# Reception robot: body frame

**What and who**
- A wheeled humanoid service robot that greets and guides visitors in offices, museums and shops.
- This project covers the wired, working frame: base, body and head. Arms, touchscreen, printer and covers are fitted afterwards.

**Volume, cost and making**
- 150 a year, direct cost under €7,500 each.
- Built in our own sheet-metal and machine shop. No money for dies or moulds.
- Our deburring drum takes parts up to 300 mm long; longer ones cost handwork.

**Size and mass**
- Base within 650 mm wide and 700 mm long, for doorways.
- No taller than 1.75 m. Height adjustable by at least 80 mm.
- Frame under 75 kg; finished robot up to 130 kg.

**Movement**
- Drives at 0.4 m/s or more, also up 1:12 ramps.
- Bows at least 12°, leans at least 8° each way.
- Head nods at least 15° and turns at least 50° each way.
- A visitor may push the head without breaking it.

**Safety**
- One button cuts all drives. The robot then stops within 0.5 m on a level floor and stands still on a 1:12 ramp.
- Doesn't tip on a 10° slope in any pose.

**Power**
- 24 V, 150 W average, 8 hours per charge. Recharges within 8 hours.

**Must fit**
- Arms: 6 kg each, on six M6 points around a 220 x 227 mm opening; shoulder faces 330 mm apart.
- Touchscreen 3 kg; head covers 1.5 kg.
- LED face, 160 x 160 mm; thin mini-ITX computer; photo printer with 100 mm paper.
- Charging dock: two sprung pads 60 mm apart, 18 mm above the floor, 8 A.
- Standard 22 mm stop button (IEC 60947).

**Environment**
- Indoors, dry, smooth floors, among people.

---

**1. What the robot has to carry**

- Ramp: 130 kg on 1:12 needs 130 × 9.81 × 0.083 = 106 N, plus about 25 N of rolling drag.
- Bow: I take 30 kg above the waist with arms, screen and covers, centred 90 mm ahead of the pivot and 420 mm above it. At 15° that makes 294 × (0.09 cos 15° + 0.42 sin 15°) = 58 N m.
- Lift: about 45 kg, or 441 N.
- Head: 2.7 kg with covers, 2.2 N m when it nods 20° on a fully bowed chest.

**2. Wheels in front, casters behind**

Driven wheels amidships with casters at both ends would turn in less room, but a rigid frame could hang a driven wheel over a dip. I put the wheels in front, 410 mm apart, and two casters behind, only 124 mm apart. If one caster lifts, both wheels still press on the floor.

Gearless 168 mm hub motors save gearboxes. Each needs 131 × 0.084 / 2 = 5.5 N m and is rated at 10; at 340°/s the robot makes 0.5 m/s. The 16 mm axle is clamped in an aluminium block, 35 mm from the wheel's centre. With the whole weight on the wheels it sees about 72 MPa.

The floor is 10 mm steel plate: it takes threads for everything above, and its weight lies low. The 10.5 kg battery sits over the casters, against a forward bow. An acetal skid under the nose, 24 mm above the floor, lands when the frame pitches about 10.7°.

**3. Changing height without a brake**

A ball screw would run easily but sink when power goes. An 18 x 4 trapezoidal screw holds by friction. Its 2 N m gearmotor gives 2π × 2 × 0.4 / 0.004 = 1,257 N at 40% efficiency, nearly three times the need, at 10 mm/s. The motor stands beside the screw and drives it by a belt; underneath, its 71 mm of height would add to the stack.

Two 20 mm shafts hang from the moving deck and run in four ball bushings, in two levels 116 mm apart. A full bow puts about 41 N m on them, or some 180 N per bushing. A bent 3 mm steel column holds the bushing plates. Travel is 100 mm, with metal stops 2 and 3 mm beyond it.

**4. Bowing and leaning with the same two motors**

Motors on the waist's own pivots would need large reducers and brakes. Instead a milled cross carries the chest on two crossing axes, and two screw rams stand 135 mm ahead of it, 75 mm to each side. Together they bow the chest; against each other they lean it.

- Need per ram, bowed 15° and leaning 10°: 58 / (2 × 0.135) + 21 / (2 × 0.075) = 355 N.
- Given: 1 N m through 52:28 teeth onto a 3 mm lead at 40% makes 450 N. These screws also hold by friction.
- The drivers limit a ram to 630 N; its thrust bearing has a static rating of 2.6 kN.

**5. A head that gives way**

A pan motor on the tilting part would put over 400 g and a moving motor cable into the neck. I keep both motors on the chest and use a bevel differential, driven by two belts. Both motors share the tilt: 2 × 2 × 30/20 = 6 N m, of which I rate 4, against 2.2 needed. Friction hubs in the motor pulleys slip at that 6 N m, so a push of about 32 N at the top of the head turns it. A motion sensor in the head tells the controller to home again.

**6. Sheet metal as the body**

At 150 a year, without dies, laser-cut and bent sheet beats castings. Most of the chest, hips, ribs and head is 5052 aluminium, which bends well and saves mass high up. Flat, tapped plates such as the deck are 8 mm 6061. Steel goes where threads, screws or stiffness count: floor, column, waist cheeks and neck. The front ribs end 345 mm above the floor, which keeps them inside the 300 mm deburring drum.

**7. Power, stop and looms**

- 25.6 V × 50 Ah = 1,280 Wh, or 8.5 hours at 150 W. At 8 A it charges in 6.3 hours with the 12 V converter off.
- The stop button drops two relays in series. The wheel motors then feed a 0.1 ohm resistor, which brakes them without a battery.
- Small driver boards sit on the gearmotors, so the main loom from base to chest carries only supplies and a CAN pair. An energy chain takes the main loom past the lift.

**8. What the cost aim decides**

- All five gearmotors share one body, with three ratios.
- Single-turn magnetic encoders, with limit switches and home sensors, replace multi-turn ones.
- The 450 bevel gears a year are sintered nylon, which needs neither a mould nor a bevel cutter.

**Making**

- *Sheet, 2 and 3 mm:* laser and press brake, inside radii 2 and 4 mm, reliefs at the bends, mostly powder coated. Pressed-in nuts give thin sheet its threads.
- *Plates, 8 and 10 mm:* laser-cut and, where they take threads, drilled and tapped in jigs.
- *Milled 6061:* column foot, bushing plates, waist post and cross, ram plates, neck blocks. Seats are bored from as few set-ups as possible.
- *Turned:* trunnions, rams, spacers and bushes, with shapes that suit one or two chuckings.
- *Ram gears:* C45 steel, module 1, hobbed.
- *Bought:* hub motors, casters, gearmotors, screws with nuts, bearings, belts, pulleys, battery, converter, computer, speakers, face and energy chain.

**Assembly and service**

1. Fit casters, skid, wheels, converter and battery to the floor plate.
2. Fit the column foot and lift screw, and drop the endless belt over the screw.
3. Build the carriage on the bench, tightening the bushing plates with both shafts in place, and lower it over the screw.
4. Add the lift motor, boards, ribs and energy chain.
5. Fit the cross, cheeks, rams and waist plate.
6. Build the chest upward from its floor.
7. Hang the neck belts before its cheeks close, then add the neck with the chest's roof, the speakers and the head.
8. Lay the looms, test the stop circuit and home every axis.

For a new lift belt, the tube round the screw winds down off the deck, and the bushing plates are open to the rear, so the column stays in place.

**Check against the brief**

- *Frame under 75 kg:* met, an estimated 66 kg. Arms, screen and head covers make it 82.5 kg, which leaves 47.5 of the finished robot's 130 kg for printer and body covers.
- *Base 650 x 700 mm:* met, about 575 wide and 592 long, or about 620 with the waiting leads.
- *Height:* met, about 1,450 to 1,550 mm with the head level; 100 mm of travel.
- *Speed and ramp:* met, 0.5 m/s; 5.5 of 10 N m.
- *Bow and lean:* met with the arms hanging, 15° and 10°, also together; with both arms stretched forward, to be tested.
- *Head:* met, 20° and 60° each way.
- *Push on the head:* to be tested; the hubs should slip at about 32 N from front or back. They can't yield to a sideways push, nor beyond the tilt stops, so what the neck's 8 mm stem and the stops can bear must be worked out before release.
- *One button cuts all drives:* met; every drive motor is fed through the two relays that it drops.
- *Stop within 0.5 m:* to be tested. An estimated 85 N of braking at 0.5 m/s, or 170 N per m/s, gives 130 × 0.5 / 170 = 0.38 m.
- *Stand still on a 1:12 ramp with power cut:* missed. There is no holding brake; the resistor only slows the robot. Before release, the hub motors must be changed for ones with built-in spring-applied brakes, as only 12 mm are free beside each wheel; they open only under power or by hand, and each holds well over 106 × 0.084 / 2 = 4.5 N m. They must also close on a robot that still rolls down the ramp, gently enough not to pitch it forward.
- *No tipping at 10° in any pose:* missed. Fully bowed downhill with the lift up, it balances at an estimated 8°. The controller must lower the lift and hold the chest plumb on slopes over 2°; that software is still to be written and tested. The stop button can also freeze a bow, so before release the drive wheels must move forward, and the casters apart, as the base narrows towards them, until every pose balances beyond 10° in all directions; how far has to be worked out, and the nose skid made deeper to match. The model has none of these changes yet: it still shows hub motors without brakes, and the wheels, casters and skid as described in section 2.
- *8 hours:* met with a new battery, 8.5 hours; once it has aged to 80% of its capacity, 6.8 hours, which is a miss. The pack must grow to 60 Ah, for 60 × 25.6 × 0.8 / 150 = 8.2 hours; the model still has 50 Ah.
- *Recharge:* met, 6.3 hours with the converter off, or 7.5 hours with the 60 Ah pack.
- *Arms, screen, face, computer, printer, dock and button:* met for fit, with six M6 nuts round each 220 x 227 mm opening, shoulder faces 330 mm apart, a paper chute 110 mm wide inside, dock contacts 60 mm apart and 18 mm up, and a 22.3 mm button hole; the chest's strength under moving arms is to be tested. The converter's terminal order must be checked on the delivered unit.
- *No dies or moulds:* met.
- *€7,500:* not costed; suppliers' prices and shop hours have to be added up first. Shared gearmotors, bent sheet, homing and sintered gears serve it.
- *Deburring:* long parts get a router chamfer, but some of their edges still need brushing by hand.
- *Environment:* dry rooms and smooth floors need no seals or springs. Safety among people isn't shown: at their drivers' limits the lift can push with about 1,750 N and a ram with 630 N, so the gaps at hips and waist must be checked for trapped fingers once the covers are drawn.

design.py (build123d, millimetres) builds the pieces and their assembly, and ends with product, the parts list, where each made piece names the folder of its shop programs. Its other words: bodies: what moves as one, the first standing still; joins: how the copies of a body hold; joints: a tree, each at 0 in the pose drawn; stops: copies that meet at the end of a range; loops: pins that close a linkage; couples: gears, screws, belts and cables; rolls: how it runs on the floor; springs: their two ends; order: each copy with the way it comes from, and how far; show: about six seconds of the product at work; along: threaded on before the wire is fixed; yearly: how many are made in a year; spec: the ratings, loads, sizes and flows of such a product; drives: what moves each axis; tools: tool points with their payload; harnesses: wires and cables with their ends, holds and runs, cut to length. Part 1 of 5:

FILE: design.py
"""X is forward, y to its left, the origin under the wheel axle."""
from collections import defaultdict, namedtuple
from math import acos, asin, atan2, cos, degrees, dist, hypot, pi, radians, sin, sqrt, tan

from build123d import *


def grid(us, vs):
    return [(u, v) for u in us for v in vs]


def whole(half, axis=1):
    """A symmetric outline or pattern from its half; axis is the coordinate that changes sign."""
    return [*half, *[tuple(-v if k == axis else v for k, v in enumerate(p)) for p in reversed(half) if p[axis]]]


# ======== Sizes ========
# Outlines are lists of corners; a third number rounds the corner. Handed pieces are given for the right side.
UP, DOWN, FORE, AFT, LEFT, RIGHT = (0, 0, 1), (0, 0, -1), (1, 0, 0), (-1, 0, 0), (0, 1, 0), (0, -1, 0)
SIDES = (-1, 1)  # right, left
THIN, SHEET, PLATE, THICK = 2, 3, 8, 10
BEND_RADIUS = {2: 2, 3: 4}
EDGE_BREAK = 0.3  # chamfer on the cut edges of the floor plate and the long panels, ribs and struts; smaller sheet pieces are tumbled
PITCH = {3: 0.5, 4: 0.7, 5: 0.8, 6: 1, 8: 1.25, 10: 1.5}
CLEARANCE = {3: 3.4, 4: 4.5, 5: 5.5, 6: 6.6, 8: 9}
TAP_DRILL = {3: 2.5, 4: 3.3, 5: 4.2, 6: 5, 8: 6.8}
BUTTON_HEAD = {3: (5.7, 1.65, 2), 4: (7.6, 2.2, 2.5), 5: (9.5, 2.75, 3), 6: (10.5, 3.3, 4), 8: (14, 4.4, 5)}  # ISO 7380: across, high, key
CAP_HEAD = {3: (5.5, 2.5), 4: (7, 3), 5: (8.5, 4), 6: (10, 5), 8: (13, 6)}  # ISO 4762: across, key
CLINCH_NUT = {3: (4.2, 6.3, 1.5), 4: (5.4, 7.9, 2), 5: (6.4, 8.7, 2), 6: (8.7, 11, 4)}  # shank, body, high
RIVET_NUT = {4: (6, 9, 0.8, 8), 6: (9, 13, 1.5, 12)}  # body, head, head's height, length as set
RIVET_NUTS = {(4, THIN): "Short rivet nut M4", (4, SHEET): "Rivet nut M4", (6, SHEET): "Rivet nut M6"}  # by thread and sheet
WASHERS = {"Washer M3": (3.2, 7, 0.5), "Washer M4": (4.3, 9, 0.8), "Washer M5": (5.3, 10, 1), "Washer M6": (6.4, 12, 1.6), "Large washer M6": (6.4, 18, 1.6),
           "Wide washer M6": (6.6, 22, 2), "Wide washer M8": (9, 28, 3)}  # ISO 7089, 7093 and 7094: bore, outside, thickness
NUT_FLATS = {4: 7, 6: 10, 8: 13, 10: 16}
BEARINGS = {"608": (8, 22, 7), "30/8": (8, 22, 11), "6001": (12, 28, 8), "6201": (12, 32, 10), "6805": (25, 37, 7)}  # bore, outside, width
STANDOFF, PCB, GROMMET_HOLE = 8, 1.6, 20
POWER_SPINE_AT, CHEST_SPINE_AT, SPINE_PEG = (26, 36), (-26, 29), (8.02, 3.175)  # the spine's Mega-Fit 2x2 headers and their two pegs

# Flat gearmotor with an RS-555 motor, used on five axes; its origin is where the shaft leaves the mounting face
GEARBOX_BACK, GEARBOX_NOSE, GEARBOX_HALF, GEARBOX_T = -92, 14, 22, 14
CAN_X, CAN_D, CAN_H = -70, 36, 57
SHAFT_D, SHAFT_L, SHAFT_FLAT = 8, 28, 3
GEARBOX_HOLES = [(x, s * 17) for x in (-87, -32) for s in SIDES]
SERVO_BOARD, SERVO_Z = (-49, 13, -22, 22), GEARBOX_T + 7
SERVO_HOLES = [(-45, -18), (9, 18)]
# HTD 5M belts, 9 wide. The two pulleys of a belt have one flange each, on opposite sides, so that it slides on
BELT_PITCH, BELT_W, BELT_BACK, BELT_LINE = 5, 9, 1.7, 0.57
PULLEY_TEETH, PULLEY_W, PULLEY_HUB, PULLEY_OUT = 20, 14, 8, 17
SLIP_D, SLIP_SLEEVE, SLIP_L = 25, 14, 26  # friction torque limiter in each neck pulley

# Base
FLOOR_Z = 45
FLOOR = whole([(140, -72, 260), (98, -172, 6), (-95, -172, 8), (-95, -236, 8), (-185, -243, 200), (-290, -201, 300), (-378, -166, 60), (-452, -62, 60)])
WHEEL_R, WHEEL_W, WHEEL_Y = 84, 46, 205
AXLE_D, AXLE_FLAT, AXLE_L = 16, 6, 80
AXLE_BLOCK, AXLE_BLOCK_Y, AXLE_SCREWS = (-26, 26, -20, 20), 150, grid((-17, 17), (-11, 11))
AXLE_BLOCK_H, AXLE_CAP_T = WHEEL_R + AXLE_FLAT - FLOOR_Z - 0.5, THICK
CASTER_X, CASTER_Y, CASTER_H, CASTER_TRAIL, CASTER_R = -314, 62, 70, 16, 25
BRIDGE_X, BRIDGE_HALF, FOOT = (-368, -215), 88, 26
CASTER_SCREWS = grid((CASTER_X - 19, CASTER_X + 19), (-CASTER_Y - 19, -CASTER_Y + 19))
MAT_T = 4
BATTERY, BATTERY_Z, BATTERY_TOP = (-397, -186, -88, 88), CASTER_H + SHEET + MAT_T, 246
BATTERY_POSTS, POST_H = [(-290, 55), (-208, 55)], 4
STRAP_X, STRAP_HALF, STRAP_FOOT, STRAP_Z = (-264, -234), BATTERY[3] + 0.5 + THIN, 24, BATTERY_TOP + 2  # it squeezes 3 mm of foam by a third
CONVERTER, CONVERTER_Z = (33, 83, -107, 108), (62, 177)
TERMINAL_Z = {screw: 161.5 - 9.5 * screw for screw in range(1, 10)}  # SD-200 pattern, from the top: 1 input plus, 2 input minus, 3 frame, 4 to 6 output minus, 7 to 9 output plus
LAN_SOCKET = (58, -88, CONVERTER_Z[1] + 3 + THIN)
FRONT_RIB_AT, FRONT_RIB_ANGLE = (-103, -102), -48
FRONT_RIB = [(16, FLOOR_Z), (78, FLOOR_Z), (78, 70), (93, 90), (93, 162), (112, 178), (160, 178), (186, 165), (186, 58, 3), (209, 58, 3), (209, 157), (200, 185), (178, 217), (142, 250),
        (100, 278), (59, 342), (30, 345, 6), (16, 330)]
REAR_RIB_AT, REAR_RIB_ANGLE = (-232, -62), 215
REAR_RIB = [(72, FLOOR_Z), (166, FLOOR_Z), (166, 56), (178, 85), (178, 166), (162, 186), (113, 265), (49, 455, 5), (4, 455, 3), (4, 406, 3), (34, 406, 10), (72, 312)]
COVER_TABS = {"front": [((196, 208), 32), ((224, 74), 0)], "rear": [((168, 216), 32), ((196, 96), 0)]}  # where the wing stands on the rib, and its tilt
TAB_L, TAB_W, TAB_WING, TAB_SCREW = 38, 30, 27, 29
STRUT_U, STRUT_Z, STRUT_W, STRUT_TIES = (74, 122), (280, 226), 26, (0.35, 0.65, 0.95)
PANEL_LOW, PANEL_HIGH = (84, 286), (52, 380)  # the rear panel's edge on the rib
STOP_BUTTON, STOP_RISE, STOP_ROOT = (-336, -64), 16, 20
PANEL_UNITS, PANEL_CUTOUT, PANEL_UNIT_L = {"Battery fuse": (-4, 50), "Main breaker": (32, 50), "Push release": (68, 50)}, (11, 15), 24  # snap-in units; half a cut-out
RESISTOR_AT, RESISTOR_H, RESISTOR_LUG, RESISTOR_POSTS = (-112, 95), 11, 15, whole([(0, -6.5)])  # the wheels' brake resistor, SOT-227, cooled by the floor plate
POWER_BOARD, POWER_AT, POWER_HOLES = (-77, 77, -47, 47), (-178, 164), [*grid((-72, 72), (-42, 42)), (17, 24), (2, -30)]
WHEEL_BOARD, WHEEL_BOARD_AT, WHEEL_BOARD_HOLES = (-116, 116, -28, 28), (-4, 0), [*grid((-111, 111), (-23, 23)), (0, 8)]
SENSOR_BOARD = [(-34, -29, 2), (22, -29, 2), (22, 29, 2), (-22, 29, 2), (-22, -8, 2), (-34, -8, 2)]
SENSOR_AT, SENSOR_HOLES, SENSOR_U = (-13, 93), [(17, 24), (17, -24), (-9, 3)], 183
DOCK_X, DOCK_Y, DOCK_Z = -418, 30, FLOOR_Z - THICK - PLATE
DOCK_STEM_D, DOCK_STEM_L = 10, 14
SKID_AT, SKID_D, SKID_H, SKID_GRIP, SKID_RECESS = (124, 0), 29, 11, 4, 19  # the skid clears the foot of a 10 degree ramp, and lands if the frame pitches further

# Lift and hips
LIFT_X, LIFT_RANGE, LIFT_LEAD = -90, (-80, 20), 4
LIFT_STOPS = (-82, 23)  # metal meets metal just beyond the travel
COLUMN_BACK, COLUMN_FRONT, COLUMN_HALF, GUIDE_TOPS = -140, -40, 68, (262, 378)
COLUMN_IN, COLUMN_NOSE = COLUMN_HALF - SHEET - 0.1, COLUMN_FRONT - SHEET - LIFT_X  # what lies in the channel seats on its front wall, with play at the sides
COLUMN_FILLER = (-48, COLUMN_NOSE, -COLUMN_IN, COLUMN_IN, 5)  # outline of the foot and the guide plates
COLUMN_FOOT_H, COLUMN_FOOT_BOLTS, COLUMN_FOOT_SCREWS = 20, grid((-37, 37), (-38, 38)), (-38, -14, 10)
GUIDE_Y, GUIDE_D, GUIDE_L, GUIDE_PILOT, BELT_WAY = 40, 20, 320, 3, 38
BUSHING_D, BUSHING_L, BUSHING_FLANGE, BUSHING_PCD = 32, 42, 42, 43  # LMK20
BUSHING_T, BUSHING_RECESS_D, BUSHING_RECESS = 8, 9, 5.1  # its flange is counterbored for M5 cap screws
HOLDER_D, HOLDER_L, HOLDER_PCD, HOLDER_NOSE_D = 42, 45, 32, 30
SCREW_D, SCREW_Z = 18, (37, 115, 404)  # Tr18x4, whose 13.5 mm root covers the 12 mm journal; foot, shoulder, tip
LIFT_NUT_Z, LIFT_NUT_L, LIFT_TUBE_D = 356, 24, 29
LIFT_TUBE_BORE = SCREW_Z[2] - LIFT_NUT_Z - LIFT_STOPS[0] + 8  # in service the tube is wound down off the deck, to pass a new belt over it
THRUST_D, THRUST_PCD, THRUST_FLANGE = 68, 54, 6
LIFT_BELT_CENTRES, LIFT_BELT_ANGLE, LIFT_MOTOR_Z, LIFT_PULLEY_OUT = 137.5, 240, 130, 21
COLUMN_HOP = 29  # the column comes back over its foot this high, and takes the belt into its notch
STAND_SCREWS = grid((-74, -44), [GEARBOX_HALF + 25])
DECK_Z, HIP_HALF, HIP_CORNER, HIP_FRONT, HIP_FACE = 530, 102, -66, 12, 48
DECK = whole([(25, -24, 3), (8, -30, 5), (8, -48, 5), (19, -58, 12), (19, -105, 29), (-34, -105, 20), (-44, -94, 20), (-176, -94, 4), (-176, -50, 4), (-196, -34, 4)])
RING_Z, RING = 240, whole([(-2, -56, 10), (-42, -99, 20), (-148, -99, 8), (-162, -85, 8)])
HIP_SIDE = [(-175, DECK_Z + SHEET), (-177, 453), (-160, 280, 4), (-138, 280), (-138, RING_Z - PLATE - 3, 3), (-82, RING_Z - PLATE - 3, 3), (-82, 280), (HIP_CORNER, 280, 3),
        (HIP_CORNER, DECK_Z + SHEET)]
HIP_HEXAGONS = {19: [(-120, 499), (-120, 477), (-141, 466), (-120, 455), (-120, 433), (-105, 400)],
        8: [(-102, 488), (-102, 466), (-102, 444), (-141, 444), (-141, 488), (-158, 470), (-128, 412), (-109, 378), (-109, 356), (-105, 322), (-140, 310), (-110, 300)]}
GUARD_Z = (284, 484)
GUARD_HEXAGONS = {19: [(40, 463), (40, 441), (59, 430), (39, 395), (39, 373), (39, 351), (58, 384), (56, 319)],
        9: [(21, 452), (20, 386), (20, 364), (20, 342), (38, 331), (38, 308), (20, 297), (56, 296), (57, 363), (58, 408)]}
FACE_HEXAGONS = {19: [(0, 399), (0, 377), (0, 355), (0, 462)], 8: [(0, 333), (0, 311), *grid((-20, 20), (452, 409, 387, 366, 303))]}
FLAP_PIVOT, FLAP_Y, FLAP_SWING = (-20, 256), 37, 20
SPRING_X, SPRING_Z, SPRING_D = -7, (272, 392), 9
TRIP_ROD, TRIP_ROD_L, TRIP_ROD_TIP, RING_SCREWS = (-41, -90), 130, 130, [(-61, -90), (-51, -90)]
LIMIT_X, LIMIT_T, LIMIT_GAP = -56, 9, 1.5  # a switch senses with the front half of its face, surely to 4 mm
FLAG_X, FLAG_Z, FLAG_H, FLAG_SETTING = (-18, 7), 133, 26, 1  # a steel flag between two nuts on the rod; its slot sets the gap
LIMIT_Z = (65, 168)  # the flag reaches a switch some 10 mm before each end, and the encoder counts the rest
# Energy chain: it hangs from the deck on the right, and rises to the rib tie on the left
CHAIN_PITCH, CHAIN_W, CHAIN_H, CHAIN_ROOM, CHAIN_BAR, CHAIN_CHEEK, CHAIN_PIN = 18, 23, 18, 15, 11, 14, 5
CHAIN_SWING, CHAIN_BEND = (-2, 30), 20  # a link's swing from stop to stop, and its bend in the hanging loop
CHAIN_X, CHAIN_Y, CHAIN_TOP, CHAIN_STRANDS = -211, -61, 494, (8, 2)  # its upper pin, and the straight links on either side of the bend
CHAIN_END_L, CHAIN_END_SCREWS, CHAIN_TIE = 34, (13, 21), 29
CHAIN_ROLLING = range(6, 17)  # the links that run through the bend; the others hang straight, and move with their end

# Waist: a cross carries the chest, and two screw rams tilt it
WAIST_X, WAIST_Z, WAIST_PITCH, WAIST_ROLL = -146, 677, (-10, 15), (-10, 10)
CROSS_X, CROSS_Y, CROSS_Z = 28, 24, 23  # half sizes
POST_HALF, POST_ARM, WAIST_GAP, CHEEK_GAP = 18, 8, 1, 4
POST_X, POST_TOP, POST_CROTCH, POST_WINDOW, ROLL_PILOT = CROSS_X + WAIST_GAP + POST_ARM, 20, -42, (-20, 20, -119, -58, 9), 16
POST_OUTLINE = whole([(POST_X, DECK_Z - WAIST_Z), (POST_X, POST_TOP), (POST_X - POST_ARM, POST_TOP), (POST_X - POST_ARM, POST_CROTCH, 9)], 0)
PITCH_FLANGE, PITCH_PCD, ROLL_FLANGE, ROLL_PCD, TRUNNION_T = 62, 49, 35, 26, 5
WAIST_PLATE_Z = 801
WAIST_PLATE = whole([(40, -18, 4), (19, -38, 10), (19, -105, 29), (-34, -105, 12), (-40, -97, 4), (-176, -97, 10), (-222, -60, 8)])
CHEEK = [(-70, WAIST_PLATE_Z - PLATE), (-218, WAIST_PLATE_Z - PLATE), (-222, 668, 20), (-168, WAIST_Z - 42, 30), (-104, WAIST_Z - 42, 36), (-96, 740, 30),
        (-70, WAIST_PLATE_Z - PLATE - 16, 8)]
ARCH_Y, ARCH = 97, [(-44, WAIST_PLATE_Z - PLATE), (-174, WAIST_PLATE_Z - PLATE), (-193, 674, 6), (-185, 652, 2), (-166, 703, 100), (-138, 745, 60), (-100, 765, 50), (-44, 765, 3)]
ARCH_BUFFER, BUFFER_HOLE = (-162, 744), 9
CHEST_SCREWS = grid((-132, -60), (-70, 70))
WAIST_GROMMETS = whole([(-186, -69)])
BELLY_PATH, FENDER_TOP = [(4, WAIST_PLATE_Z), (56, WAIST_PLATE_Z), (84, 778), (106, 794)], 582
# A ram's origin is the centre of its lower ball
RAM_X, RAM_Y, RAM_L, RAM_LEAD, RAM_RANGE = -11, 75, 251, 3, (-52, 35)  # the stroke for full pitch and roll together
BALL_R, BALL_BORE, BALL_W, RACE_D, RACE_W = 8, 8, 11, 19, 6  # spherical plain bearing GE8-FW to ISO 12240-1: it tilts 14 degrees, and the waist needs 11
BALL_NECK, BALL_STUD, BALL_WELL = 11, 16, 24  # its stud, and the room for the stud's nut in deck and waist plate
SOCKET_D, SOCKET_T, SOCKET_PCD, SOCKET_LIP = 56, 6, 42, 16.5
RAM_PLATE_Z, RAM_PLATE_BACK, RAM_HALF, RAM_PCD = 40, -136, 27, 41
BARREL_D, BARREL_TOP, ROD_D, ROD_Z, ROD_BORE_Z = 50, 174, 25, (116, 237), 226
BUSH_D, BUSH_L, BUSH_SCREW_Z = 30, 50, 166
RAM_STOPS, KEY_Z, KEY_D, KEY_TONGUE, KEYWAY_W, KEYWAY_DEEP = (-53, 36), 163, 10, 9, 5, 2  # on the left, a quarter turn from the home sensor
KEYWAY_Z = (KEY_Z - KEY_TONGUE / 2 - RAM_STOPS[1], KEY_Z + KEY_TONGUE / 2 - RAM_STOPS[0])
HOME_Z, HOME_D, HOME_L, HOME_GAP, BARREL_BORE = 118, 8, 18, 0.5, 27  # the home sensor sees the plain rod all the way from upright to the full bow
RAM_SCREW_D, RAM_SCREW_Z, RAM_NUT_L, RAM_BEARING_Z = 12, (21.5, 58, 172), 18, 27
GEAR_MODULE, PINION_TEETH, WHEEL_TEETH, GEAR_Z, GEAR_W, BACKLASH = 1, 28, 52, 42, 8, 0.08
RAM_MOTOR_X, RAM_MOTOR_Z, STAND_HALF = -GEAR_MODULE * (PINION_TEETH + WHEEL_TEETH) / 2, 83, 35
PEG_X, PEG_D, PEG_HOLE, PEG_L = -100, 8, 7.97, 70  # keeps a ram from spinning on its balls
RAM_PLATE_RADII, PEG_SLOT = (4, RAM_HALF - 1, RAM_HALF - 1, 4), (PEG_X - 16, PEG_X + 16, -8.5, 8.5, 6)

# Chest
CHEST_Y, CHEST_Z, CHEST_FRONT, ROOF_Z = 165, 815, 55, 1214
ROOF_PATH = [(CHEST_FRONT, 1138), (3, 1184), (-51, ROOF_Z), (-186, ROOF_Z)]
CHEST_SIDE = [(-155, CHEST_Z), (19, CHEST_Z), (CHEST_FRONT, 903), *ROOF_PATH[:3], (-110, 1236, 10), (-165, 1227, 10), (-213, 1197, 6), (-211, 1084), (-228, 1058, 6), (-228, 972, 4),
        (-214, 958), (-214, 883), (-186, 833), (-155, 827)]
LATCH_LIP = [(-228, 980), (-228, 1014)]  # the back cover hooks over it
SHOULDER_WINDOW = [(x, z, 4) for x, z in ((-180, 1191), (-163, 1204), (-84, 1203), (-35, 1182), (15, 1138), (36, 1100), (36, 1043), (14, 1022), (-25, 977), (-43, 1003), (-138, 998),
        (-184, 1043))]
SHOULDER_NUTS = [(-127, 1220), (-194, 1166), (-194, 1048), (38, 1118), (26, 1018), (-52, 993)]  # the arm modules bolt to these
DOUBLER = [(-216, 939, 3), (-167, 939, 3), (-64, 876, 3), (-64, 860, 3), (-83, 860), (-83, 824, 3), (-152, 827), (-186, 833), (-216, 883)]
DOUBLER_SCREWS, DOUBLER_BOLTS = [(-78, 869), (-162, 840), (-105, 840)], grid((-203, -184), (889, 930))
STUD_D, STUDS, STUD_HOLE_D, STUD_PCD = 26, [(-52, 964), (-21, 905)], 2.5, 17
BACK_X, BACK_Z = -227, (968, 1058, 1155)
COMPUTER_AT, COMPUTER_HOLES, FAN_AT = (0, 1060), [(74.8, 78.7), (52, -78.8), (-80.1, 78.7), (-80.1, -78.8)], (-40, 22)  # mini-ITX
RISER_X, RISER_Y, RISER_Z = -150, (100, 122), (1010, 1150)  # where the looms to the neck are tied
PRINTER_TIE, FENDER_TIE_Z = (20, 20), 538  # where the waiting leads are tied
ARM_SOCKET, ARM_SOCKET_W, ARM_SOCKET_L, ARM_CLIP_HOLE = (-49, -118), 9, 18, 5  # Micro-Fit 2x2, within reach of the shoulder window
ROOF_GROMMETS = whole([(-76, -108)])
PORT_V = [23 * k - 57.5 for k in range(6)]
SPEAKER_X, SPEAKER_Y, SPEAKER_Z, SPEAKER_EARS = 96, 91, 1060, [(-33, 35), (33, -35)]
SPEAKER_HALF, SPEAKER_LOW = 140, 1004
SHELF_Z, SHELF_BACK, APRON_Z, TRAY_Z, TRAY_HALF = 940, -160, (904, 935), 848, 112
CHUTE, CHUTE_Z = (14, 70, 16, 130), 872  # passes the printer's 100 mm paper
CHEST_BOARD, CHEST_BOARD_AT, CHEST_BOARD_HOLES = (-70, 70, -62, 40), (-105, 0), grid((-65, 65), (-57, 35))

# Neck: two belts drive a bevel differential; together they tilt the head, against each other they pan it
NECK_Y, NECK_MOTOR, NECK_BELT_CENTRES, NECK_BELT_ANGLE, NECK_TILT, NECK_PAN = 51, (-70, 1248), 94.7, 95, (-20, 20), (-60, 60)
NECK_CHEEK = [(-168, ROOF_Z), (-22, ROOF_Z), (-22, 1233), (-45, 1233), (-50, 1262, 10), (-58, 1300, 20), (-56, 1362, 20), (-100, 1362, 20), (-98, 1292, 10), (-140, 1272, 10),
        (-168, 1272, 4)]
NECK_SWING = (-1, 4.5)  # each gearmotor swings on its upper rear screw: 1.5 mm to tension its belt, 7 mm to slacken it
NECK_BLOCK, NECK_BLOCK_RADII, NECK_BLOCK_SCREWS, COLLAR_SCREWS = (-22, 22, -36, 21), (4, 4, 18, 18), [(-13, -26), (13, -26)], [(-16.5, 2), (16.5, 2)]
NECK_BELT_SWING = 12  # swung back by this, a belt passes over the post's ear
NECK_POST, NECK_POST_TOP, NECK_WING, NECK_POST_SCREWS = (-104, -50, 20), 1312, (-88, -64), [(-93, 1283), (-81, 1287)]
TILT_STOP, PAN_STOP, TAIL_D, TAIL_L = 25, 65, 8, 42
STOP_ARM_Z, STOP_ARM_T, STOP_ARM_HALF, STOP_ARM_R, STEM_FLATS, STEM_TOP = 58, 5, 8, 28, 6, 69
BEVEL_MODULE, BEVEL_TEETH, BEVEL_TOE, BEVEL_HEEL, BEVEL_BACKLASH = 2, 24, 20.4, 27, 0.2
SIDE_PULLEY_TEETH, NECK_AXLE_D, GEAR_BUSH_D, SPIDER_D = 30, 10, 13, 26
CROWN_H, CROWN_PCD, CROWN_SEAT = 52, 32, BEARINGS["608"][1] - 0.08  # the bearings are pressed in

# Head
HEAD_Y, CHIN_V = 91, -14
HEAD_SIDE = [(16, 1315, 4), (36, 1318, 14), (44, 1358, 120), (39, 1414, 250), (25, 1465, 200), (3, 1509, 60), (-22, 1526, 40), (-56, 1528, 90), (-86, 1518, 60), (-110, 1497, 40),
        (-128, 1464, 10), (-150, 1455, 6),
             (-167, 1469, 4), (-175, 1461, 4), (-160, 1425, 5), (-141, 1410, 3), (-156, 1402, 3), (-128, 1380, 6), (-96, 1370, 30), (-55, 1353, 30), (2, 1336, 10)]
HEAD_WINDOW = [(-96, 1464, 4), (-48, 1478, 8), (-20, 1456, 8), (-20, 1404, 4), (-72, 1401, 4), (-92, 1424, 4)]
FACE, FACE_T, FACE_FOOT, FACE_LEAN, FACE_SCREWS = 160, 14, (35, 1322), 3, grid((-62, 62), (18, 142))
FACE_DATA, FACE_SUPPLY, FACE_ROWS = (-16, 80), (34, 80), 64
NAPE_PATH = [(-128, 1394), (-128, 1460), (-106, 1498), (-130, 1518)]
NAPE_TIP = (-148, 1374)  # its tongue leads the head's cable away from the gears
EAR_AT, EAR_HOLE_R, EAR_HOLES = (-51, 1431), 46, [(-61, -15), (15, 53), (45, -45)]
EAR_NOTCH, EAR_PIN_HOLES = [(-40, -8), (-54, -9, 1.5), (-52, -22, 1.5), (-19, -41.5), (0, 0)], [(27, 47), (25, -60), (-60, 21)]
HEAD_TAB_AT, HEAD_TAB_H = (-33, 1514), 17
EAR = [(-112, 1, 7), (-73, 44, 170), (-13, 73, 130), (33, 73, 32), (66, 19, 160), (78, -45, 170), (70, -101, 7), (1, -84, 220), (-69, -42, 220)]
HEAD_BOARD, HEAD_BOARD_V, HEAD_BOARD_HOLES = (-64, 64, -21, 21), 183, [(-59, -12), (59, -12)]


# ======== Planes, outlines, places and screw patterns ========
def flat(z):
    """Sketch plane with the coordinates (x, y)."""
    return Plane.XY.offset(z)


def side(y):
    """Sketch plane with the coordinates (x, z)."""
    return Plane.XZ.offset(-y)


def front(x):
    """Sketch plane with the coordinates (y, z)."""
    return Plane.YZ.offset(x)


def slope(a, b):
    """Sketch plane across the robot through two (x, z) points, with the coordinates (y, distance from a)."""
    return Plane((a[0], 0, a[1]), x_dir=LEFT, z_dir=(b[1] - a[1], 0, a[0] - b[0]))


def upright(a, angle):
    """Upright sketch plane through an (x, y) point, with the coordinates (distance from a, z)."""
    c, s = polar(1, angle)
    return Plane((a[0], a[1], 0), x_dir=(c, s, 0), z_dir=(s, -c, 0))


def polar(r, angle, centre=(0, 0)):
    return centre[0] + r * cos(radians(angle)), centre[1] + r * sin(radians(angle))


def bolt_circle(d, count, start=0, centre=(0, 0)):
    return [polar(d / 2, start + 360 * k / count, centre) for k in range(count)]


def rect(u0, u1, v0, v1, r=0):
    """A rectangle; r is one radius, or one for each corner from (u0, v0) by way of (u1, v0)."""
    radii = r if isinstance(r, tuple) else (r,) * 4
    return [(*corner, k) for corner, k in zip(((u0, v0), (u1, v0), (u1, v1), (u0, v1)), radii)]


def spot(where, *point):
    """A point of a plane or a place, in the robot's frame."""
    place = where.location if isinstance(where, Plane) else where
    return (place * Pos(*point)).position


def lip(plane, a, b, height):
    """A square flange on the edge a to b of a wall, as a plane and an outline; it stands along the wall's normal, or against it if negative."""
    along = (spot(plane, *b) - spot(plane, *a)).normalized()
    return Plane(spot(plane, *a), x_dir=along, z_dir=along.cross(plane.z_dir * height)), rect(0, dist(a, b), 0, abs(height), (0, 0, 3, 3))


def aimed(at, way, x_dir=None):
    """The place at a point whose z axis looks that way."""
    return Plane(Vector(at), x_dir=x_dir, z_dir=Vector(way)).location


PLACES = defaultdict(list)  # piece: the places of its copies; a piece without any stands as it is drawn
HOLES = defaultdict(list)  # piece: the holes that its fasteners ask for, in its own coordinates
FASTENERS = set()
FIXINGS = []  # screws and nuts that go in together
PRESSED = []  # clinch nuts, rivet nuts, inserts and tie mounts
Bore = namedtuple("Bore", "kind size at along depth")
Fixing = namedtuple("Fixing", "copies joined way travel")
Nut = namedtuple("Nut", "kind depth", defaults=[0])
BLIND, READY, INSERT = Nut("blind"), Nut("ready"), Nut("insert")


def tapped(through):
    return Nut("tapped", through)


def clinched(through):
    return Nut("clinch", through)


def nutted(through):
    return Nut("nut", through)


def place(piece, *places):
    """Adds copies of a piece, and gives the name of the last."""
    PLACES[piece].extend(places)
    return f"{piece}-{len(PLACES[piece])}"


def copies(piece, shape):
    return [at * shape for at in PLACES.get(piece, [Location()])]


def named(name):
    """A piece's name stands for its first copy."""
    return name if name.startswith("@") or name.rpartition("-")[2].isdigit() else f"{name}-1"


def opposite(name):
    """The left-hand fellow of a right-hand copy."""
    piece, _, number = named(name).rpartition("-")
    count = len(PLACES.get(piece, []))
    return named(name.replace("Right", "Left")) if "Right" in name else f"{piece}-{int(number) + count // 2}"


def fastener(piece, at, way):
    FASTENERS.add(piece)
    return place(piece, aimed(at, way))


def ask_hole(copy, kind, size, at, along, depth):
    piece, _, number = copy.rpartition("-")
    back = PLACES.get(piece, [Location()])[int(number) - 1].inverse()
    start = spot(back, *at)
    bore = Bore(kind, size, start, spot(back, *(at + along)) - start, depth)
    middle = bore.at + bore.along * depth / 2
    if all((middle - b.at - b.along * b.depth / 2).length > 0.01 for b in HOLES[piece]):
        HOLES[piece].append(bore)


def handed(plane, way, points, names, both):
    """A pattern's points, direction and copies; with both, their mirror image as well."""
    spots, way = [spot(plane, *p) for p in points], Vector(way).normalized()
    yield spots, way, [named(n) for n in names]
    if both:
        yield [Vector(p.X, -p.Y, p.Z) for p in spots], Vector(way.X, -way.Y, way.Z), [opposite(n) for n in names]


def clinch_nuts(d, plane, out, points, sheet, thickness, both=False):
    """Self-clinching nuts whose bodies stand on the plane."""
    for spots, way, (copy,) in handed(plane, out, points, [sheet], both):
        PRESSED.append(Fixing([fastener(f"Clinch nut M{d}", at, way) for at in spots], [copy], way, 3))
        for at in spots:
            ask_hole(copy, "plain", CLINCH_NUT[d][0], at, -way, thickness)


def rivet_nuts(d, plane, out, points, sheet, thickness, both=False):
    """Blind rivet nuts for what is bolted on from outside: their heads lie on the plane, and their bulges bear on the sheet's far face."""
    for spots, way, (copy,) in handed(plane, out, points, [sheet], both):
        PRESSED.append(Fixing([fastener(RIVET_NUTS[d, thickness], at, way) for at in spots], [copy], way, RIVET_NUT[d][3] + 1))
        for at in spots:
            ask_hole(copy, "plain", RIVET_NUT[d][0], at, -way, thickness)


def screws(piece, plane, out, points, through, grip, into, nut, both=False, washer=None, after=(), travel=0):
    """A pattern of screws. The plane is the face of the copy they go into; their heads or washers stand grip further out, on the copies they go through.
    They are tightened once those copies are there, and the copies named in after."""
    d, length = map(int, piece.rpartition(" M")[2].split("x"))
    under = WASHERS[washer][2] if washer else 0
    length -= under
    for spots, way, joined in handed(plane, out, points, [into, *through, *after], both):
        host, *clamped = joined[:len(through) + 1]
        if washer:
            FIXINGS.append(Fixing([fastener(washer, at + way * grip, way) for at in spots], joined, way, 3))
        FIXINGS.append(Fixing([fastener(piece, at + way * (grip + under), way) for at in spots], joined, way, travel or length + under + 1))
        for at in spots:
            for copy in clamped * bool(grip):
                ask_hole(copy, "plain", CLEARANCE[d], at, way, grip)
            if nut.kind in ("blind", "tapped"):
                ask_hole(host, nut.kind, d, at, -way, nut.depth or round(length - grip + 2 * PITCH[d] + 0.5))
            elif nut.kind == "nut":
                ask_hole(host, "plain", CLEARANCE[d], at, -way, nut.depth)
            elif nut.kind == "insert":
                ask_hole(host, "plain", d + 1, at, -way, 2 * d + 2)
        if nut.kind == "clinch":
            clinch_nuts(d, Plane.XY, -way, [at - way * nut.depth for at in spots], host, nut.depth)
        elif nut.kind == "nut":
            FIXINGS.append(Fixing([fastener(f"Lock nut M{d}", at - way * nut.depth, -way) for at in spots], joined, -way, length - grip - nut.depth + 1))
        elif nut.kind == "insert":
            PRESSED.append(Fixing([fastener(f"Insert M{d}x{2 * d}", at, way) for at in spots], [host], way, 2 * d + 1))


def set_screw(piece, hub, at, tip, rim, angle=0):
    """A set screw across the z axis of the place at: its tip lies that far from the axis, in a hub of that radius."""
    d, length = map(int, piece.rpartition(" M")[2].split("x"))
    way = spot(at, *polar(1, angle)) - at.position
    ask_hole(named(hub), "tapped", d, at.position + way * rim, -way, rim - tip + 0.5)
    return fastener(piece, at.position + way * (tip + length), way)


def board_on(board, holes, host, thickness, after=()):
    """Brass standoffs and screws under the holes of a placed board."""
    piece, _, number = named(board).rpartition("-")
    plane = Plane(PLACES[piece][int(number) - 1])
    screws("Brass standoff M3x5", plane.offset(-STANDOFF), plane.z_dir, holes, [], 0, host, tapped(thickness) if thickness >= SHEET else clinched(thickness), after=after)
    screws("Button screw M3x6", plane, plane.z_dir, holes, [board], PCB, host, READY)


def servo(kind, at, host, thickness, board="Servo board", nut_plate=None, belt=None):
    """A gearmotor screwed to a sheet, or through its slots to a nut plate once the belt is taut, with its driver board over the magnet on the output shaft."""
    motor, plane, after = place(f"{kind} gearmotor", at), Plane(at), [belt] if belt else []
    place(f"{kind} gearmotor shaft", at)
    if nut_plate:
        screws("Cap screw M4x20", plane.offset(-thickness), plane.z_dir, GEARBOX_HOLES, [motor, host], GEARBOX_T + thickness, place(nut_plate, at), tapped(SHEET), after=after)
    else:
        screws("Cap screw M4x20", plane, plane.z_dir, GEARBOX_HOLES, [motor], GEARBOX_T, host, clinched(thickness))
    screws("Button screw M3x6", plane.offset(SERVO_Z), plane.z_dir, SERVO_HOLES, [place(board, at * Pos(0, 0, SERVO_Z))], PCB, motor, BLIND)


# ======== Where the copies stand, and what screws them together ========
# Base
FRONT_RIB_PLANE, REAR_RIB_PLANE = upright(FRONT_RIB_AT, FRONT_RIB_ANGLE), upright(REAR_RIB_AT, REAR_RIB_ANGLE)
FRONT_RIB_FOOT, REAR_RIB_FOOT = lip(FRONT_RIB_PLANE, *FRONT_RIB[:2], -FOOT), lip(REAR_RIB_PLANE, (84, FLOOR_Z), REAR_RIB[1], -FOOT)
FRONT_RIB_LIPS = [lip(FRONT_RIB_PLANE, *[tuple(Vector(a) + (Vector(b) - Vector(a)) * f)[:2] for f in (0.12, 0.88)], -24) for a, b in (FRONT_RIB[13:15], FRONT_RIB[14:16])]
PANEL_CORNERS = [spot(REAR_RIB_PLANE, *p) for p in (PANEL_LOW, PANEL_HIGH)]
PANEL_PLANE = slope(*[(p.X, p.Z) for p in PANEL_CORNERS])
PANEL_LENGTH = dist(*[(p.X, p.Z) for p in PANEL_CORNERS])
STOP_SHELF = spot(PANEL_PLANE, 0, PANEL_LENGTH + STOP_RISE)
SENSOR_CORNER = spot(FRONT_RIB_PLANE, SENSOR_U, 0)
for part in ("Hub stator", "Hub rotor", "Hub cover", "Tyre"):
    place(part, *[aimed((0, s * WHEEL_Y, WHEEL_R), (0, s, 0), UP) for s in SIDES])
for part in ("Caster plate", "Caster fork", "Caster wheel"):
    place(part, *[Pos(CASTER_X, s * CASTER_Y, 0) for s in SIDES])
place("Axle block", *[Pos(0, s * AXLE_BLOCK_Y, FLOOR_Z) for s in SIDES])
place("Axle cap", *[Pos(0, s * AXLE_BLOCK_Y, WHEEL_R + AXLE_FLAT) for s in SIDES])
place("Dock contact", *[Pos(DOCK_X, s * DOCK_Y, DOCK_Z) for s in SIDES])
for part in ("Stop button", "Stop contacts"):
    place(part, Pos(*STOP_BUTTON, STOP_SHELF.Z))
place("Stop button nut", Pos(*STOP_BUTTON, STOP_SHELF.Z - THIN))
for part, at in PANEL_UNITS.items():
    place(part, PANEL_PLANE.location * Pos(*at, -THIN) * Rot(180, 0, 0))
RESISTOR = Plane(Pos(*RESISTOR_AT, FLOOR_Z))
screws("Button screw M4x10", RESISTOR, UP, whole([(RESISTOR_LUG, 0)], 0), [place("Brake resistor", RESISTOR.location)], 2, "Floor plate", tapped(THICK), travel=22)
screws("Button screw M4x6", RESISTOR.offset(RESISTOR_H), UP, RESISTOR_POSTS, [], 1, "Brake resistor", BLIND)
place("Network socket", Pos(*LAN_SOCKET))
place("Power board", Pos(*POWER_AT, FLOOR_Z + STANDOFF))
place("Wheel board", Pos(*WHEEL_BOARD_AT, FLOOR_Z + STANDOFF) * Rot(0, 0, 90))
place("Sensor board", side(SENSOR_CORNER.Y - THIN - STANDOFF).location * Pos(*SENSOR_AT))
place("Top tab", REAR_RIB_PLANE.location, upright((REAR_RIB_AT[0], -REAR_RIB_AT[1]), -REAR_RIB_ANGLE).offset(-SHEET).location)
screws("Cap screw M6x65", flat(FLOOR_Z), UP, [(x, y - AXLE_BLOCK_Y) for x, y in AXLE_SCREWS], ["Axle block", "Axle cap"], WHEEL_R + AXLE_FLAT + AXLE_CAP_T - FLOOR_Z, "Floor plate",
        tapped(THICK), both=True)
screws("Button screw M4x8", flat(CASTER_H), DOWN, CASTER_SCREWS, ["Caster plate"], 2, "Caster bridge", clinched(SHEET), both=True)
screws("Cap screw M6x12", flat(FLOOR_Z), UP, grid((BRIDGE_X[0] - 17, BRIDGE_X[1] + 17), (-65, 65)), ["Caster bridge"], SHEET, "Floor plate", tapped(THICK))
screws("Cap screw M6x12", flat(FLOOR_Z), UP, [(sum(STRAP_X) / 2, BATTERY[2] - 15)], ["Battery strap"], THIN, "Floor plate", tapped(THICK), both=True)
for x, s in zip(BATTERY, SIDES):
    stop = place("Battery stop", aimed((x + s * (0.5 + SHEET), 0, FLOOR_Z + SHEET), UP, (-s, 0, 0)))
    screws("Cap screw M6x16", flat(FLOOR_Z), UP, whole([(x - s * 12, -16)]), [stop, "Caster bridge"], 2 * SHEET, "Floor plate", tapped(THICK))
place("Terminal boot", *[aimed((*at, BATTERY_TOP), UP, (0, s, 0)) for at, s in zip(BATTERY_POSTS, SIDES)])
screws("Cap screw M6x12", flat(BATTERY_TOP + POST_H), UP, BATTERY_POSTS, [], 1, "Battery", BLIND)
screws("Button screw M5x12", flat(FLOOR_Z), UP, [(55, -116)], ["Converter bracket"], THIN, "Floor plate", tapped(THICK), both=True)
screws("Button screw M4x6", front(CONVERTER[0]), AFT, grid((-75, 75), (95, 145)), ["Converter bracket"], THIN, "Converter", tapped(4))
screws("Button screw M3x8", flat(LAN_SOCKET[2]), UP, [(LAN_SOCKET[0] + s * 14, LAN_SOCKET[1]) for s in SIDES], ["Network socket"], 3.5, "Converter bracket", clinched(THIN))
screws("Brass standoff M3x5", flat(FLOOR_Z), UP, grid((94, 112), (-14, 14)), [], 0, "Floor plate", tapped(THICK))
screws("Button screw M4x16", flat(FLOOR_Z - THICK), DOWN, [(DOCK_X, -62)], ["Dock insulator"], PLATE, "Floor plate", tapped(THICK), both=True)
DOCK_NUTS = [fastener("Thin nut M10", (DOCK_X, s * DOCK_Y, DOCK_Z + PLATE), UP) for s in SIDES]
# Each ring terminal is clamped straight onto the brass stem, with no plastic in the joint
screws("Button screw M4x8", flat(DOCK_Z + DOCK_STEM_L), UP, [(DOCK_X, -DOCK_Y)], [], 1, "Dock contact", BLIND, both=True, after=["Floor plate"])
place("Nose skid", Pos(*SKID_AT, FLOOR_Z - THICK))
screws("Button screw M6x12", flat(FLOOR_Z - THICK), DOWN, [SKID_AT], ["Nose skid"], SKID_GRIP, "Floor plate", tapped(THICK), washer="Large washer M6")
for u in (11, 40):
    screws("Cap screw M5x12", FRONT_RIB_FOOT[0], UP, [(u, 17)], ["Right front rib"], SHEET, "Floor plate", tapped(THICK), both=True)
screws("Cap screw M5x12", REAR_RIB_FOOT[0], UP, [(14, 17), (62, 17)], ["Right rear rib"], SHEET, "Floor plate", tapped(THICK), both=True)
screws("Button screw M4x8", REAR_RIB_PLANE, -REAR_RIB_PLANE.z_dir, [(16, 446), (16, 416)], ["Right rear rib"], SHEET, "Rib tie", clinched(THIN), both=True)
screws("Button screw M4x8", REAR_RIB_PLANE, -REAR_RIB_PLANE.z_dir, [(67, 375), (91, 304)], ["Right rear rib"], SHEET, "Rear panel", clinched(THIN), both=True)
screws("Button screw M4x8", REAR_RIB_PLANE, REAR_RIB_PLANE.z_dir, [(40, 444), (46, 424)], ["Top tab"], SHEET, "Right rear rib", clinched(SHEET), both=True)
screws("Button screw M4x8", REAR_RIB_PLANE.offset(-SHEET), -REAR_RIB_PLANE.z_dir, [(STRUT_U[0] + 15, STRUT_Z[0])], ["Right strut"], THIN, "Right rear rib", clinched(SHEET), both=True)
screws("Button screw M4x8", FRONT_RIB_PLANE, FRONT_RIB_PLANE.z_dir, [(STRUT_U[1] + 15, STRUT_Z[1])], ["Right strut"], THIN, "Right front rib", clinched(SHEET), both=True)
screws("Button screw M4x8", FRONT_RIB_PLANE, -FRONT_RIB_PLANE.z_dir, [(199, 104), (199, 118)], ["Right front rib"], SHEET, "Sensor bracket", clinched(THIN))
for plane, corners in FRONT_RIB_LIPS:
    rivet_nuts(4, plane, plane.z_dir * plane.z_dir.Z, [(corners[1][0] / 2, 16)], "Right front rib", SHEET, both=True)
rivet_nuts(4, REAR_RIB_PLANE, REAR_RIB_PLANE.z_dir, [(150, 98)], "Right rear rib", SHEET, both=True)
rivet_nuts(4, REAR_RIB_PLANE.offset(SHEET), REAR_RIB_PLANE.z_dir, [(38, 480)], "Top tab", SHEET, both=True)
RIB_TABS = defaultdict(list)
for s, hand in zip(SIDES, ("Right", "Left")):
    for end, (x, y), angle in (("front", FRONT_RIB_AT, FRONT_RIB_ANGLE), ("rear", REAR_RIB_AT, REAR_RIB_ANGLE)):
        for wing, tilt in COVER_TABS[end]:
            middle = upright((x, -s * y), -s * angle).offset(s * SHEET / 2).location * Pos(*wing) * Rot(0, 0, tilt)
            pair = [Plane(middle * Rot(turn, 0, 0) * Pos(0, 0, SHEET / 2)) for turn in (0, 180)]
            tabs = [place("Cover tab", at.location) for at in pair]
            screws("Cap screw M4x14", pair[1], pair[0].z_dir, [(-TAB_SCREW, 0)], [tabs[0], f"{hand} {end} rib"], THIN + SHEET, tabs[1], nutted(THIN))
            for tab, at in zip(tabs, pair):
                rivet_nuts(4, at, at.x_dir, [(0, 0, 18)], tab, THIN)
                RIB_TABS[f"{hand} {end} rib"].append((tab, at.z_dir))
board_on("Power board", POWER_HOLES, "Floor plate", THICK, after=["Lift motor stand"])
board_on("Wheel board", WHEEL_BOARD_HOLES, "Floor plate", THICK)
board_on("Sensor board", SENSOR_HOLES, "Sensor bracket", THIN)

# Lift and hips
LIFT_MOTOR = Pos(*polar(LIFT_BELT_CENTRES, LIFT_BELT_ANGLE, (LIFT_X, 0)), LIFT_MOTOR_Z) * Rot(0, 0, 90)
LIFT_BELT_Z, DECK_UNDER = LIFT_MOTOR_Z - LIFT_PULLEY_OUT, DECK_Z - PLATE
GUIDE_TOP, HOLDER_NOSE = DECK_UNDER + GUIDE_PILOT, DECK_UNDER - HOLDER_L + LIFT_STOPS[0] - GUIDE_TOPS[1] - BUSHING_T
STAND_BACK, STAND_ENDS = LIFT_MOTOR.position.X - GEARBOX_HALF - 10, (LIFT_MOTOR.position.Y + GEARBOX_BACK - 3, LIFT_MOTOR.position.Y - 24)
STAND_FACE = STAND_ENDS[0] - 10
GUIDES = whole([(LIFT_X, -GUIDE_Y)])
place("Guide plate", *[Pos(LIFT_X, 0, z) for z in GUIDE_TOPS])
place("Linear bushing", *[Pos(*at, z) for z in GUIDE_TOPS for at in GUIDES])
place("Guide shaft", *[Pos(*at, GUIDE_TOP) for at in GUIDES])
place("Shaft holder", *[Pos(*at, DECK_UNDER - HOLDER_L) for at in GUIDES])
place("Lift screw", Pos(LIFT_X, 0, 0))
place("Lift nut", Pos(LIFT_X, 0, LIFT_NUT_Z))
place("Lift tube", Pos(LIFT_X, 0, LIFT_NUT_Z))
place("Thrust housing", Pos(LIFT_X, 0, FLOOR_Z))
place("Column foot", Pos(LIFT_X, 0, FLOOR_Z))
for ring in ("inner", "outer"):
    place(f"Bearing 6201 {ring} ring", *[Pos(LIFT_X, 0, FLOOR_Z + z) for z in (0, 10)])

place("Lift spacer", Pos(LIFT_X, 0, FLOOR_Z + 20))
LIFT_LOCK_NUT = fastener("Thin nut M10", (LIFT_X, 0, FLOOR_Z), DOWN)
place("Screw pulley", Pos(LIFT_X, 0, LIFT_BELT_Z) * Rot(180, 0, 0))
place("Motor pulley", LIFT_MOTOR * Pos(0, 0, -LIFT_PULLEY_OUT))
place("Lift belt", Pos(LIFT_X, 0, LIFT_BELT_Z) * Rot(0, 0, LIFT_BELT_ANGLE))  # it runs open until the frame gets its skirt
LIFT_SET_SCREWS = [set_screw(piece, pulley, PLACES[pulley][0] * Pos(0, 0, (PULLEY_W + PULLEY_HUB) / 2), tip, 11) for piece, pulley,
        tip in (("Set screw M4x6", "Screw pulley", 5), ("Set screw M4x6", "Motor pulley", SHAFT_FLAT))]
LIFT_NUT_SCREW = set_screw("Set screw M3x3", "Lift tube", Pos(LIFT_X, 0, LIFT_NUT_Z + LIFT_NUT_L / 2), 12, LIFT_TUBE_D / 2, 90)  # locks the bronze nut
place("Limit switch", *[Pos(LIMIT_X, -COLUMN_HALF, z) for z in LIMIT_Z])
place("Trip rod", Pos(*TRIP_ROD, TRIP_ROD_TIP + TRIP_ROD_L))
place("Trip flag", Pos(*TRIP_ROD, FLAG_Z))
ask_hole("Hip ring-1", "tapped", 4, Vector(*TRIP_ROD, RING_Z), Vector(DOWN), PLATE)
TRIP_NUTS = [fastener("Thin nut M4", (*TRIP_ROD, z), way) for z, way in ((RING_Z, UP), (FLAG_Z + THIN, UP), (FLAG_Z, DOWN))]
screws("Button screw M4x20", flat(RING_Z - PLATE), DOWN, RING_SCREWS, [], 0, "Hip ring", nutted(PLATE))  # wait for the hips' cover
# A link's place is its first pin: x runs on to the next pin, y looks into the loop, and z is the pin's axis
CHAIN_BENDS = [0] * CHAIN_STRANDS[0] + [CHAIN_BEND] * (180 // CHAIN_BEND) + [0] * CHAIN_STRANDS[1]
CHAIN_PINS = [aimed((CHAIN_X, CHAIN_Y, CHAIN_TOP), FORE, DOWN)]
for bend in CHAIN_BENDS[1:]:
    CHAIN_PINS.append(CHAIN_PINS[-1] * Pos(CHAIN_PITCH, 0) * Rot(0, 0, bend))
CHAIN_ENDS = {"Moving chain end": CHAIN_PINS[0] * Rot(0, 180, 0), "Fixed chain end": CHAIN_PINS[-1]}
HANGER_Y, ANCHOR_Y = CHAIN_Y - CHAIN_H / 2, CHAIN_PINS[-1].position.Y + CHAIN_H / 2
HIP_SCREWS = grid((-164, -147, -130, -84), [17 - HIP_HALF])
place("Chain link", *CHAIN_PINS[:-1])
for (part, at), host in zip(CHAIN_ENDS.items(), ("Chain hanger", "Chain anchor")):
    screws("Button screw M3x6", Plane(at), Plane(at).y_dir, grid(CHAIN_END_SCREWS, [-CHAIN_H / 2]), [place(part, at)], (CHAIN_H - CHAIN_ROOM) / 2, host, clinched(THIN), travel=25)
screws("Button screw M4x8", front(REAR_RIB_AT[0]), AFT, grid([ANCHOR_Y - 26], (414, 430)), ["Rib tie"], THIN, "Chain anchor", clinched(THIN))
place("Flap pivot", *[aimed((FLAP_PIVOT[0], s * (FLAP_Y - 1.5), FLAP_PIVOT[1]), (0, s, 0)) for s in SIDES])
place("Flap spring", *[Pos(SPRING_X, s * FLAP_Y, SPRING_Z[0]) for s in SIDES])
screws("Cap screw M8x30", Plane(PLACES["Column foot"][0]), UP, COLUMN_FOOT_BOLTS, ["Column foot"], COLUMN_FOOT_H, "Floor plate", tapped(THICK))
for s in SIDES:
    screws("Cap screw M6x16", side(s * COLUMN_IN), (0, s, 0), [(LIFT_X + x, FLOOR_Z + COLUMN_FOOT_H / 2) for x in COLUMN_FOOT_SCREWS], ["Column"], COLUMN_HALF - COLUMN_IN,
           "Column foot", BLIND, travel=180)
screws("Cap screw M5x16", flat(FLOOR_Z), UP, bolt_circle(THRUST_PCD, 4, 45, (LIFT_X, 0)), ["Thrust housing"], THRUST_FLANGE, "Floor plate", tapped(THICK))
for level, z in enumerate(GUIDE_TOPS):
    for s in SIDES:
        screws("Button screw M5x12", side(s * COLUMN_IN), (0, s, 0), grid((LIFT_X - 32, LIFT_X + 32), [z - THICK / 2]), ["Column"], COLUMN_HALF - COLUMN_IN,
               f"Guide plate-{level + 1}", BLIND)
    for k, at in enumerate(GUIDES, 1):
        screws("Cap screw M5x12", flat(z), UP, bolt_circle(BUSHING_PCD, 4, 45, at), [f"Linear bushing-{2 * level + k}"], BUSHING_T - BUSHING_RECESS, f"Guide plate-{level + 1}", tapped(THICK))
screws("Button screw M4x16", flat(DECK_UNDER), UP, bolt_circle(HOLDER_PCD, 3, 0, GUIDES[0]), ["Deck"], PLATE, "Shaft holder", BLIND, both=True)
screws("Cap screw M8x20", flat(GUIDE_TOP), UP, GUIDES[:1], ["Deck"], PLATE - GUIDE_PILOT, "Guide shaft", BLIND, both=True)
screws("Button screw M8x16", flat(GUIDE_TOP - GUIDE_L), DOWN, GUIDES[:1], [], 0, "Guide shaft", BLIND, both=True, washer="Wide washer M8", after=["Deck"])  # the upper stop
screws("Cap screw M8x20", flat(DECK_UNDER), UP, [(LIFT_X, 0)], ["Deck"], PLATE, "Lift tube", BLIND)
screws("Cap screw M6x12", Plane(LIFT_MOTOR).offset(FLOOR_Z - LIFT_MOTOR_Z), UP, STAND_SCREWS, ["Lift motor stand"], SHEET, "Floor plate", tapped(THICK), washer="Washer M6")
servo("Lift", LIFT_MOTOR, "Lift motor stand", SHEET)
screws("Button screw M6x10", side(STAND_FACE), RIGHT, [(STAND_BACK + 18, 66)], [], 0, "Lift motor stand", clinched(SHEET), washer="Wide washer M6")  # waits for the skirt
for k, z in enumerate(LIMIT_Z, 1):
    screws("Button screw M3x12", side(-COLUMN_HALF), RIGHT, grid([LIMIT_X - 9], (z - 6, z + 6)), [f"Limit switch-{k}"], LIMIT_T, "Column", tapped(SHEET), washer="Washer M3")
screws("Cap screw M5x12", flat(DECK_Z), UP, HIP_SCREWS[2:], ["Right hip side"], SHEET, "Deck", tapped(PLATE), washer="Washer M5")
screws("Cap screw M5x12", flat(DECK_Z), UP, [(x, -y) for x, y in HIP_SCREWS], ["Left hip side"], SHEET, "Deck", tapped(PLATE), washer="Washer M5")
screws("Cap screw M5x12", flat(DECK_Z), UP, HIP_SCREWS[:2], ["Right hip side", "Chain hanger"], SHEET + THIN, "Deck", tapped(PLATE))
screws("Button screw M4x12", side(SHEET - HIP_HALF), RIGHT, grid((-126, -94), [RING_Z - PLATE / 2]), ["Right hip side"], SHEET, "Hip ring", BLIND, both=True)
screws("Button screw M4x8", side(SHEET - HIP_HALF), RIGHT, [(-82, 430), (-82, 338)], ["Right hip side"], SHEET, "Hip guard", clinched(THIN), both=True)
rivet_nuts(4, side(-HIP_HALF), RIGHT, [(-99, 514), (-158, 495), (-160, 440), (-103, 421), (-128, 348), (-128, 334)], "Right hip side", SHEET, both=True)
rivet_nuts(4, front(HIP_FRONT), FORE, [(-37, 475), (-24, 346)], "Hip guard", THIN, both=True)
GUARD_RUN = (HIP_FRONT - HIP_CORNER - 4, HIP_HALF - SHEET - HIP_FACE)
GUARD_CHEEKS = [upright((HIP_CORNER + 4, s * (HIP_HALF - SHEET)), -s * degrees(atan2(*GUARD_RUN[::-1]))) for s in SIDES]
rivet_nuts(4, GUARD_CHEEKS[0], GUARD_CHEEKS[0].z_dir, [(15, 469)], "Hip guard", THIN, both=True)
screws("Button screw M4x8", flat(RING_Z), UP, [(-22, -16)], ["Flap bracket"], THIN, "Hip ring", tapped(PLATE), both=True)
screws("Cap screw M4x14", side(1.5 - FLAP_Y), RIGHT, [FLAP_PIVOT], ["Flap pivot"], 9, "Flap bracket", clinched(THIN), both=True)
screws("Button screw M4x30", front(HIP_FRONT), FORE, [(-FLAP_Y, SPRING_Z[1] + 2)], [], 0, "Hip guard", clinched(THIN), both=True)
SPRING_NUTS = [fastener("Lock nut M4", (SPRING_X - 5, s * FLAP_Y, SPRING_Z[1] + 2), AFT) for s in SIDES]  # keep the hooks on

# Waist
WAIST = Pos(WAIST_X, 0, WAIST_Z)
RAMS = [Pos(RAM_X, s * RAM_Y, DECK_Z + SOCKET_T) for s in SIDES]
RAM_MOTORS = [ram * Pos(RAM_MOTOR_X, 0, RAM_MOTOR_Z) for ram in RAMS]
STAND_X = RAM_MOTOR_X + (GEARBOX_HOLES[0][0] + GEARBOX_HOLES[-1][0]) / 2
STAND_FEET, STAND_FLOAT_D = grid((STAND_X - 22, STAND_X + 22), [-15]), 5  # the stand floats on its screws until the wheel pin has centred it
CHEEK_Y, WAIST_UNDER = CROSS_Y + CHEEK_GAP, WAIST_PLATE_Z - PLATE
place("Waist post", WAIST)
place("Waist cross", WAIST)
place("Waist grommet", *[Pos(*at, WAIST_PLATE_Z) for at in WAIST_GROMMETS])
place("Arch buffer", *[aimed((ARCH_BUFFER[0], s * ARCH_Y, ARCH_BUFFER[1]), (0, s, 0)) for s in SIDES])
place("Roll trunnion", *[WAIST * aimed((s * POST_X, 0, 0), (s, 0, 0), UP) for s in SIDES])
place("Pitch trunnion", *[WAIST * aimed((0, s * (CHEEK_Y + SHEET), 0), (0, s, 0), UP) for s in SIDES])
for ring in ("inner", "outer"):
    place(f"Bearing 6001 {ring} ring", *[WAIST * aimed((s * CROSS_X, 0, 0), (-s, 0, 0)) for s in SIDES])
    place(f"Bearing 6805 {ring} ring", *[WAIST * aimed((0, s * CROSS_Y, 0), (0, -s, 0)) for s in SIDES])
    place(f"Ram bearing {ring} ring", *[ram * Pos(0, 0, RAM_BEARING_Z) for ram in RAMS])
for part, z in (("Ram foot", 0), ("Ram plate", RAM_PLATE_Z), ("Barrel", RAM_PLATE_Z), ("Rod bush", BARREL_TOP - BUSH_L), ("Ram rod", 0), ("Ram screw", 0), ("Ram nut", ROD_Z[0]),
        ("Ram pinion", GEAR_Z)):
    place(part, *[ram * Pos(0, 0, z) for ram in RAMS])
place("Ram wheel", *[ram * Pos(RAM_MOTOR_X, 0, GEAR_Z) * Rot(0, 0, 180 / WHEEL_TEETH) for ram in RAMS])
place("Motor stand", *[ram * Pos(STAND_X, 0, RAM_PLATE_Z) * Rot(0, 0, turn) for ram, turn in zip(RAMS, (0, 180))])
place("Ball socket", *[ram * Pos(0, 0, z) * Rot(turn, 0, 0) for ram in RAMS for z in (0, RAM_L) for turn in (180, 0)])
BALLS = [ram * Pos(0, 0, z) * Rot(turn, 0, 0) for ram in RAMS for z, turn in ((0, 180), (RAM_L, 0))]
for ring in ("inner", "outer"):
    place(f"Ball joint {ring} ring", *BALLS)
BALL_NUTS = [fastener("Lock nut M8", spot(at, 0, 0, BALL_W / 2), Plane(at).z_dir) for at in BALLS]
place("Guide peg", *[Pos(RAM_X + PEG_X, s * RAM_Y, DECK_UNDER) for s in SIDES])
RAM_LOCK_NUTS = [fastener("Thin nut M8", spot(ram, 0, 0, RAM_BEARING_Z), DOWN) for ram in RAMS]
place("Wheel pin", *[ram * Pos(RAM_MOTOR_X, 0, RAM_PLATE_Z) for ram in RAMS])
place("Ram key", *[aimed(spot(ram, 0, 0, KEY_Z), LEFT, UP) for ram in RAMS])
place("Home sensor", *[aimed(spot(ram, -ROD_D / 2 - HOME_GAP, 0, HOME_Z), AFT) for ram in RAMS])
place("Home sensor nut", *[aimed(spot(ram, -BARREL_D / 2, 0, HOME_Z), AFT, LEFT) for ram in RAMS])
RAM_SET_SCREWS = [(set_screw("Set screw M4x6", f"Ram pinion-{k}", ram * Pos(0, 0, GEAR_Z + GEAR_W + 4), SHAFT_FLAT, 10),
                   set_screw("Set screw M4x6", f"Ram wheel-{k}", ram * Pos(RAM_MOTOR_X, 0, RAM_MOTOR_Z - 14), SHAFT_FLAT, 10),
                   set_screw("Set screw M4x6", f"Barrel-{k}", PLACES["Ram key"][k - 1] * Pos(0, 0, (BUSH_D + BARREL_D) / 4), KEY_D / 2 - 0.01, BARREL_TOP - KEY_Z),
                   set_screw("Set screw M3x3", f"Ram rod-{k}", ram * Pos(0, 0, ROD_Z[0] + 5), 9, ROD_D / 2, 270)) for k, ram in enumerate(RAMS, 1)]
screws("Cap screw M6x20", flat(DECK_Z), DOWN, grid((WAIST_X - 26, WAIST_X + 26), (-9, 9)), ["Deck"], PLATE, "Waist post", BLIND)
for k, s in enumerate(SIDES, 1):
    screws("Cap screw M4x12", front(WAIST_X + s * POST_X), (s, 0, 0), bolt_circle(ROLL_PCD, 4, 45, (0, WAIST_Z)), [f"Roll trunnion-{k}"], TRUNNION_T, "Waist post", tapped(POST_ARM))
screws("Button screw M5x10", side(-CHEEK_Y - SHEET), RIGHT, bolt_circle(PITCH_PCD, 6, 30, (WAIST_X, WAIST_Z)), ["Pitch trunnion"], TRUNNION_T, "Right cheek", clinched(SHEET), both=True)
screws("Cap screw M6x16", flat(WAIST_UNDER), UP, grid((-200, -150, -100), [-CHEEK_Y - 18]), ["Waist plate"], PLATE, "Right cheek", clinched(SHEET), both=True)
screws("Button screw M4x10", flat(WAIST_UNDER), DOWN, grid((-155, -105, -75), [16 - ARCH_Y]), ["Right arch"], SHEET, "Waist plate", tapped(PLATE), both=True)
rivet_nuts(4, side(-ARCH_Y), RIGHT, [(-96, 777), (-122, 773), (-57, 774)], "Right arch", SHEET, both=True)
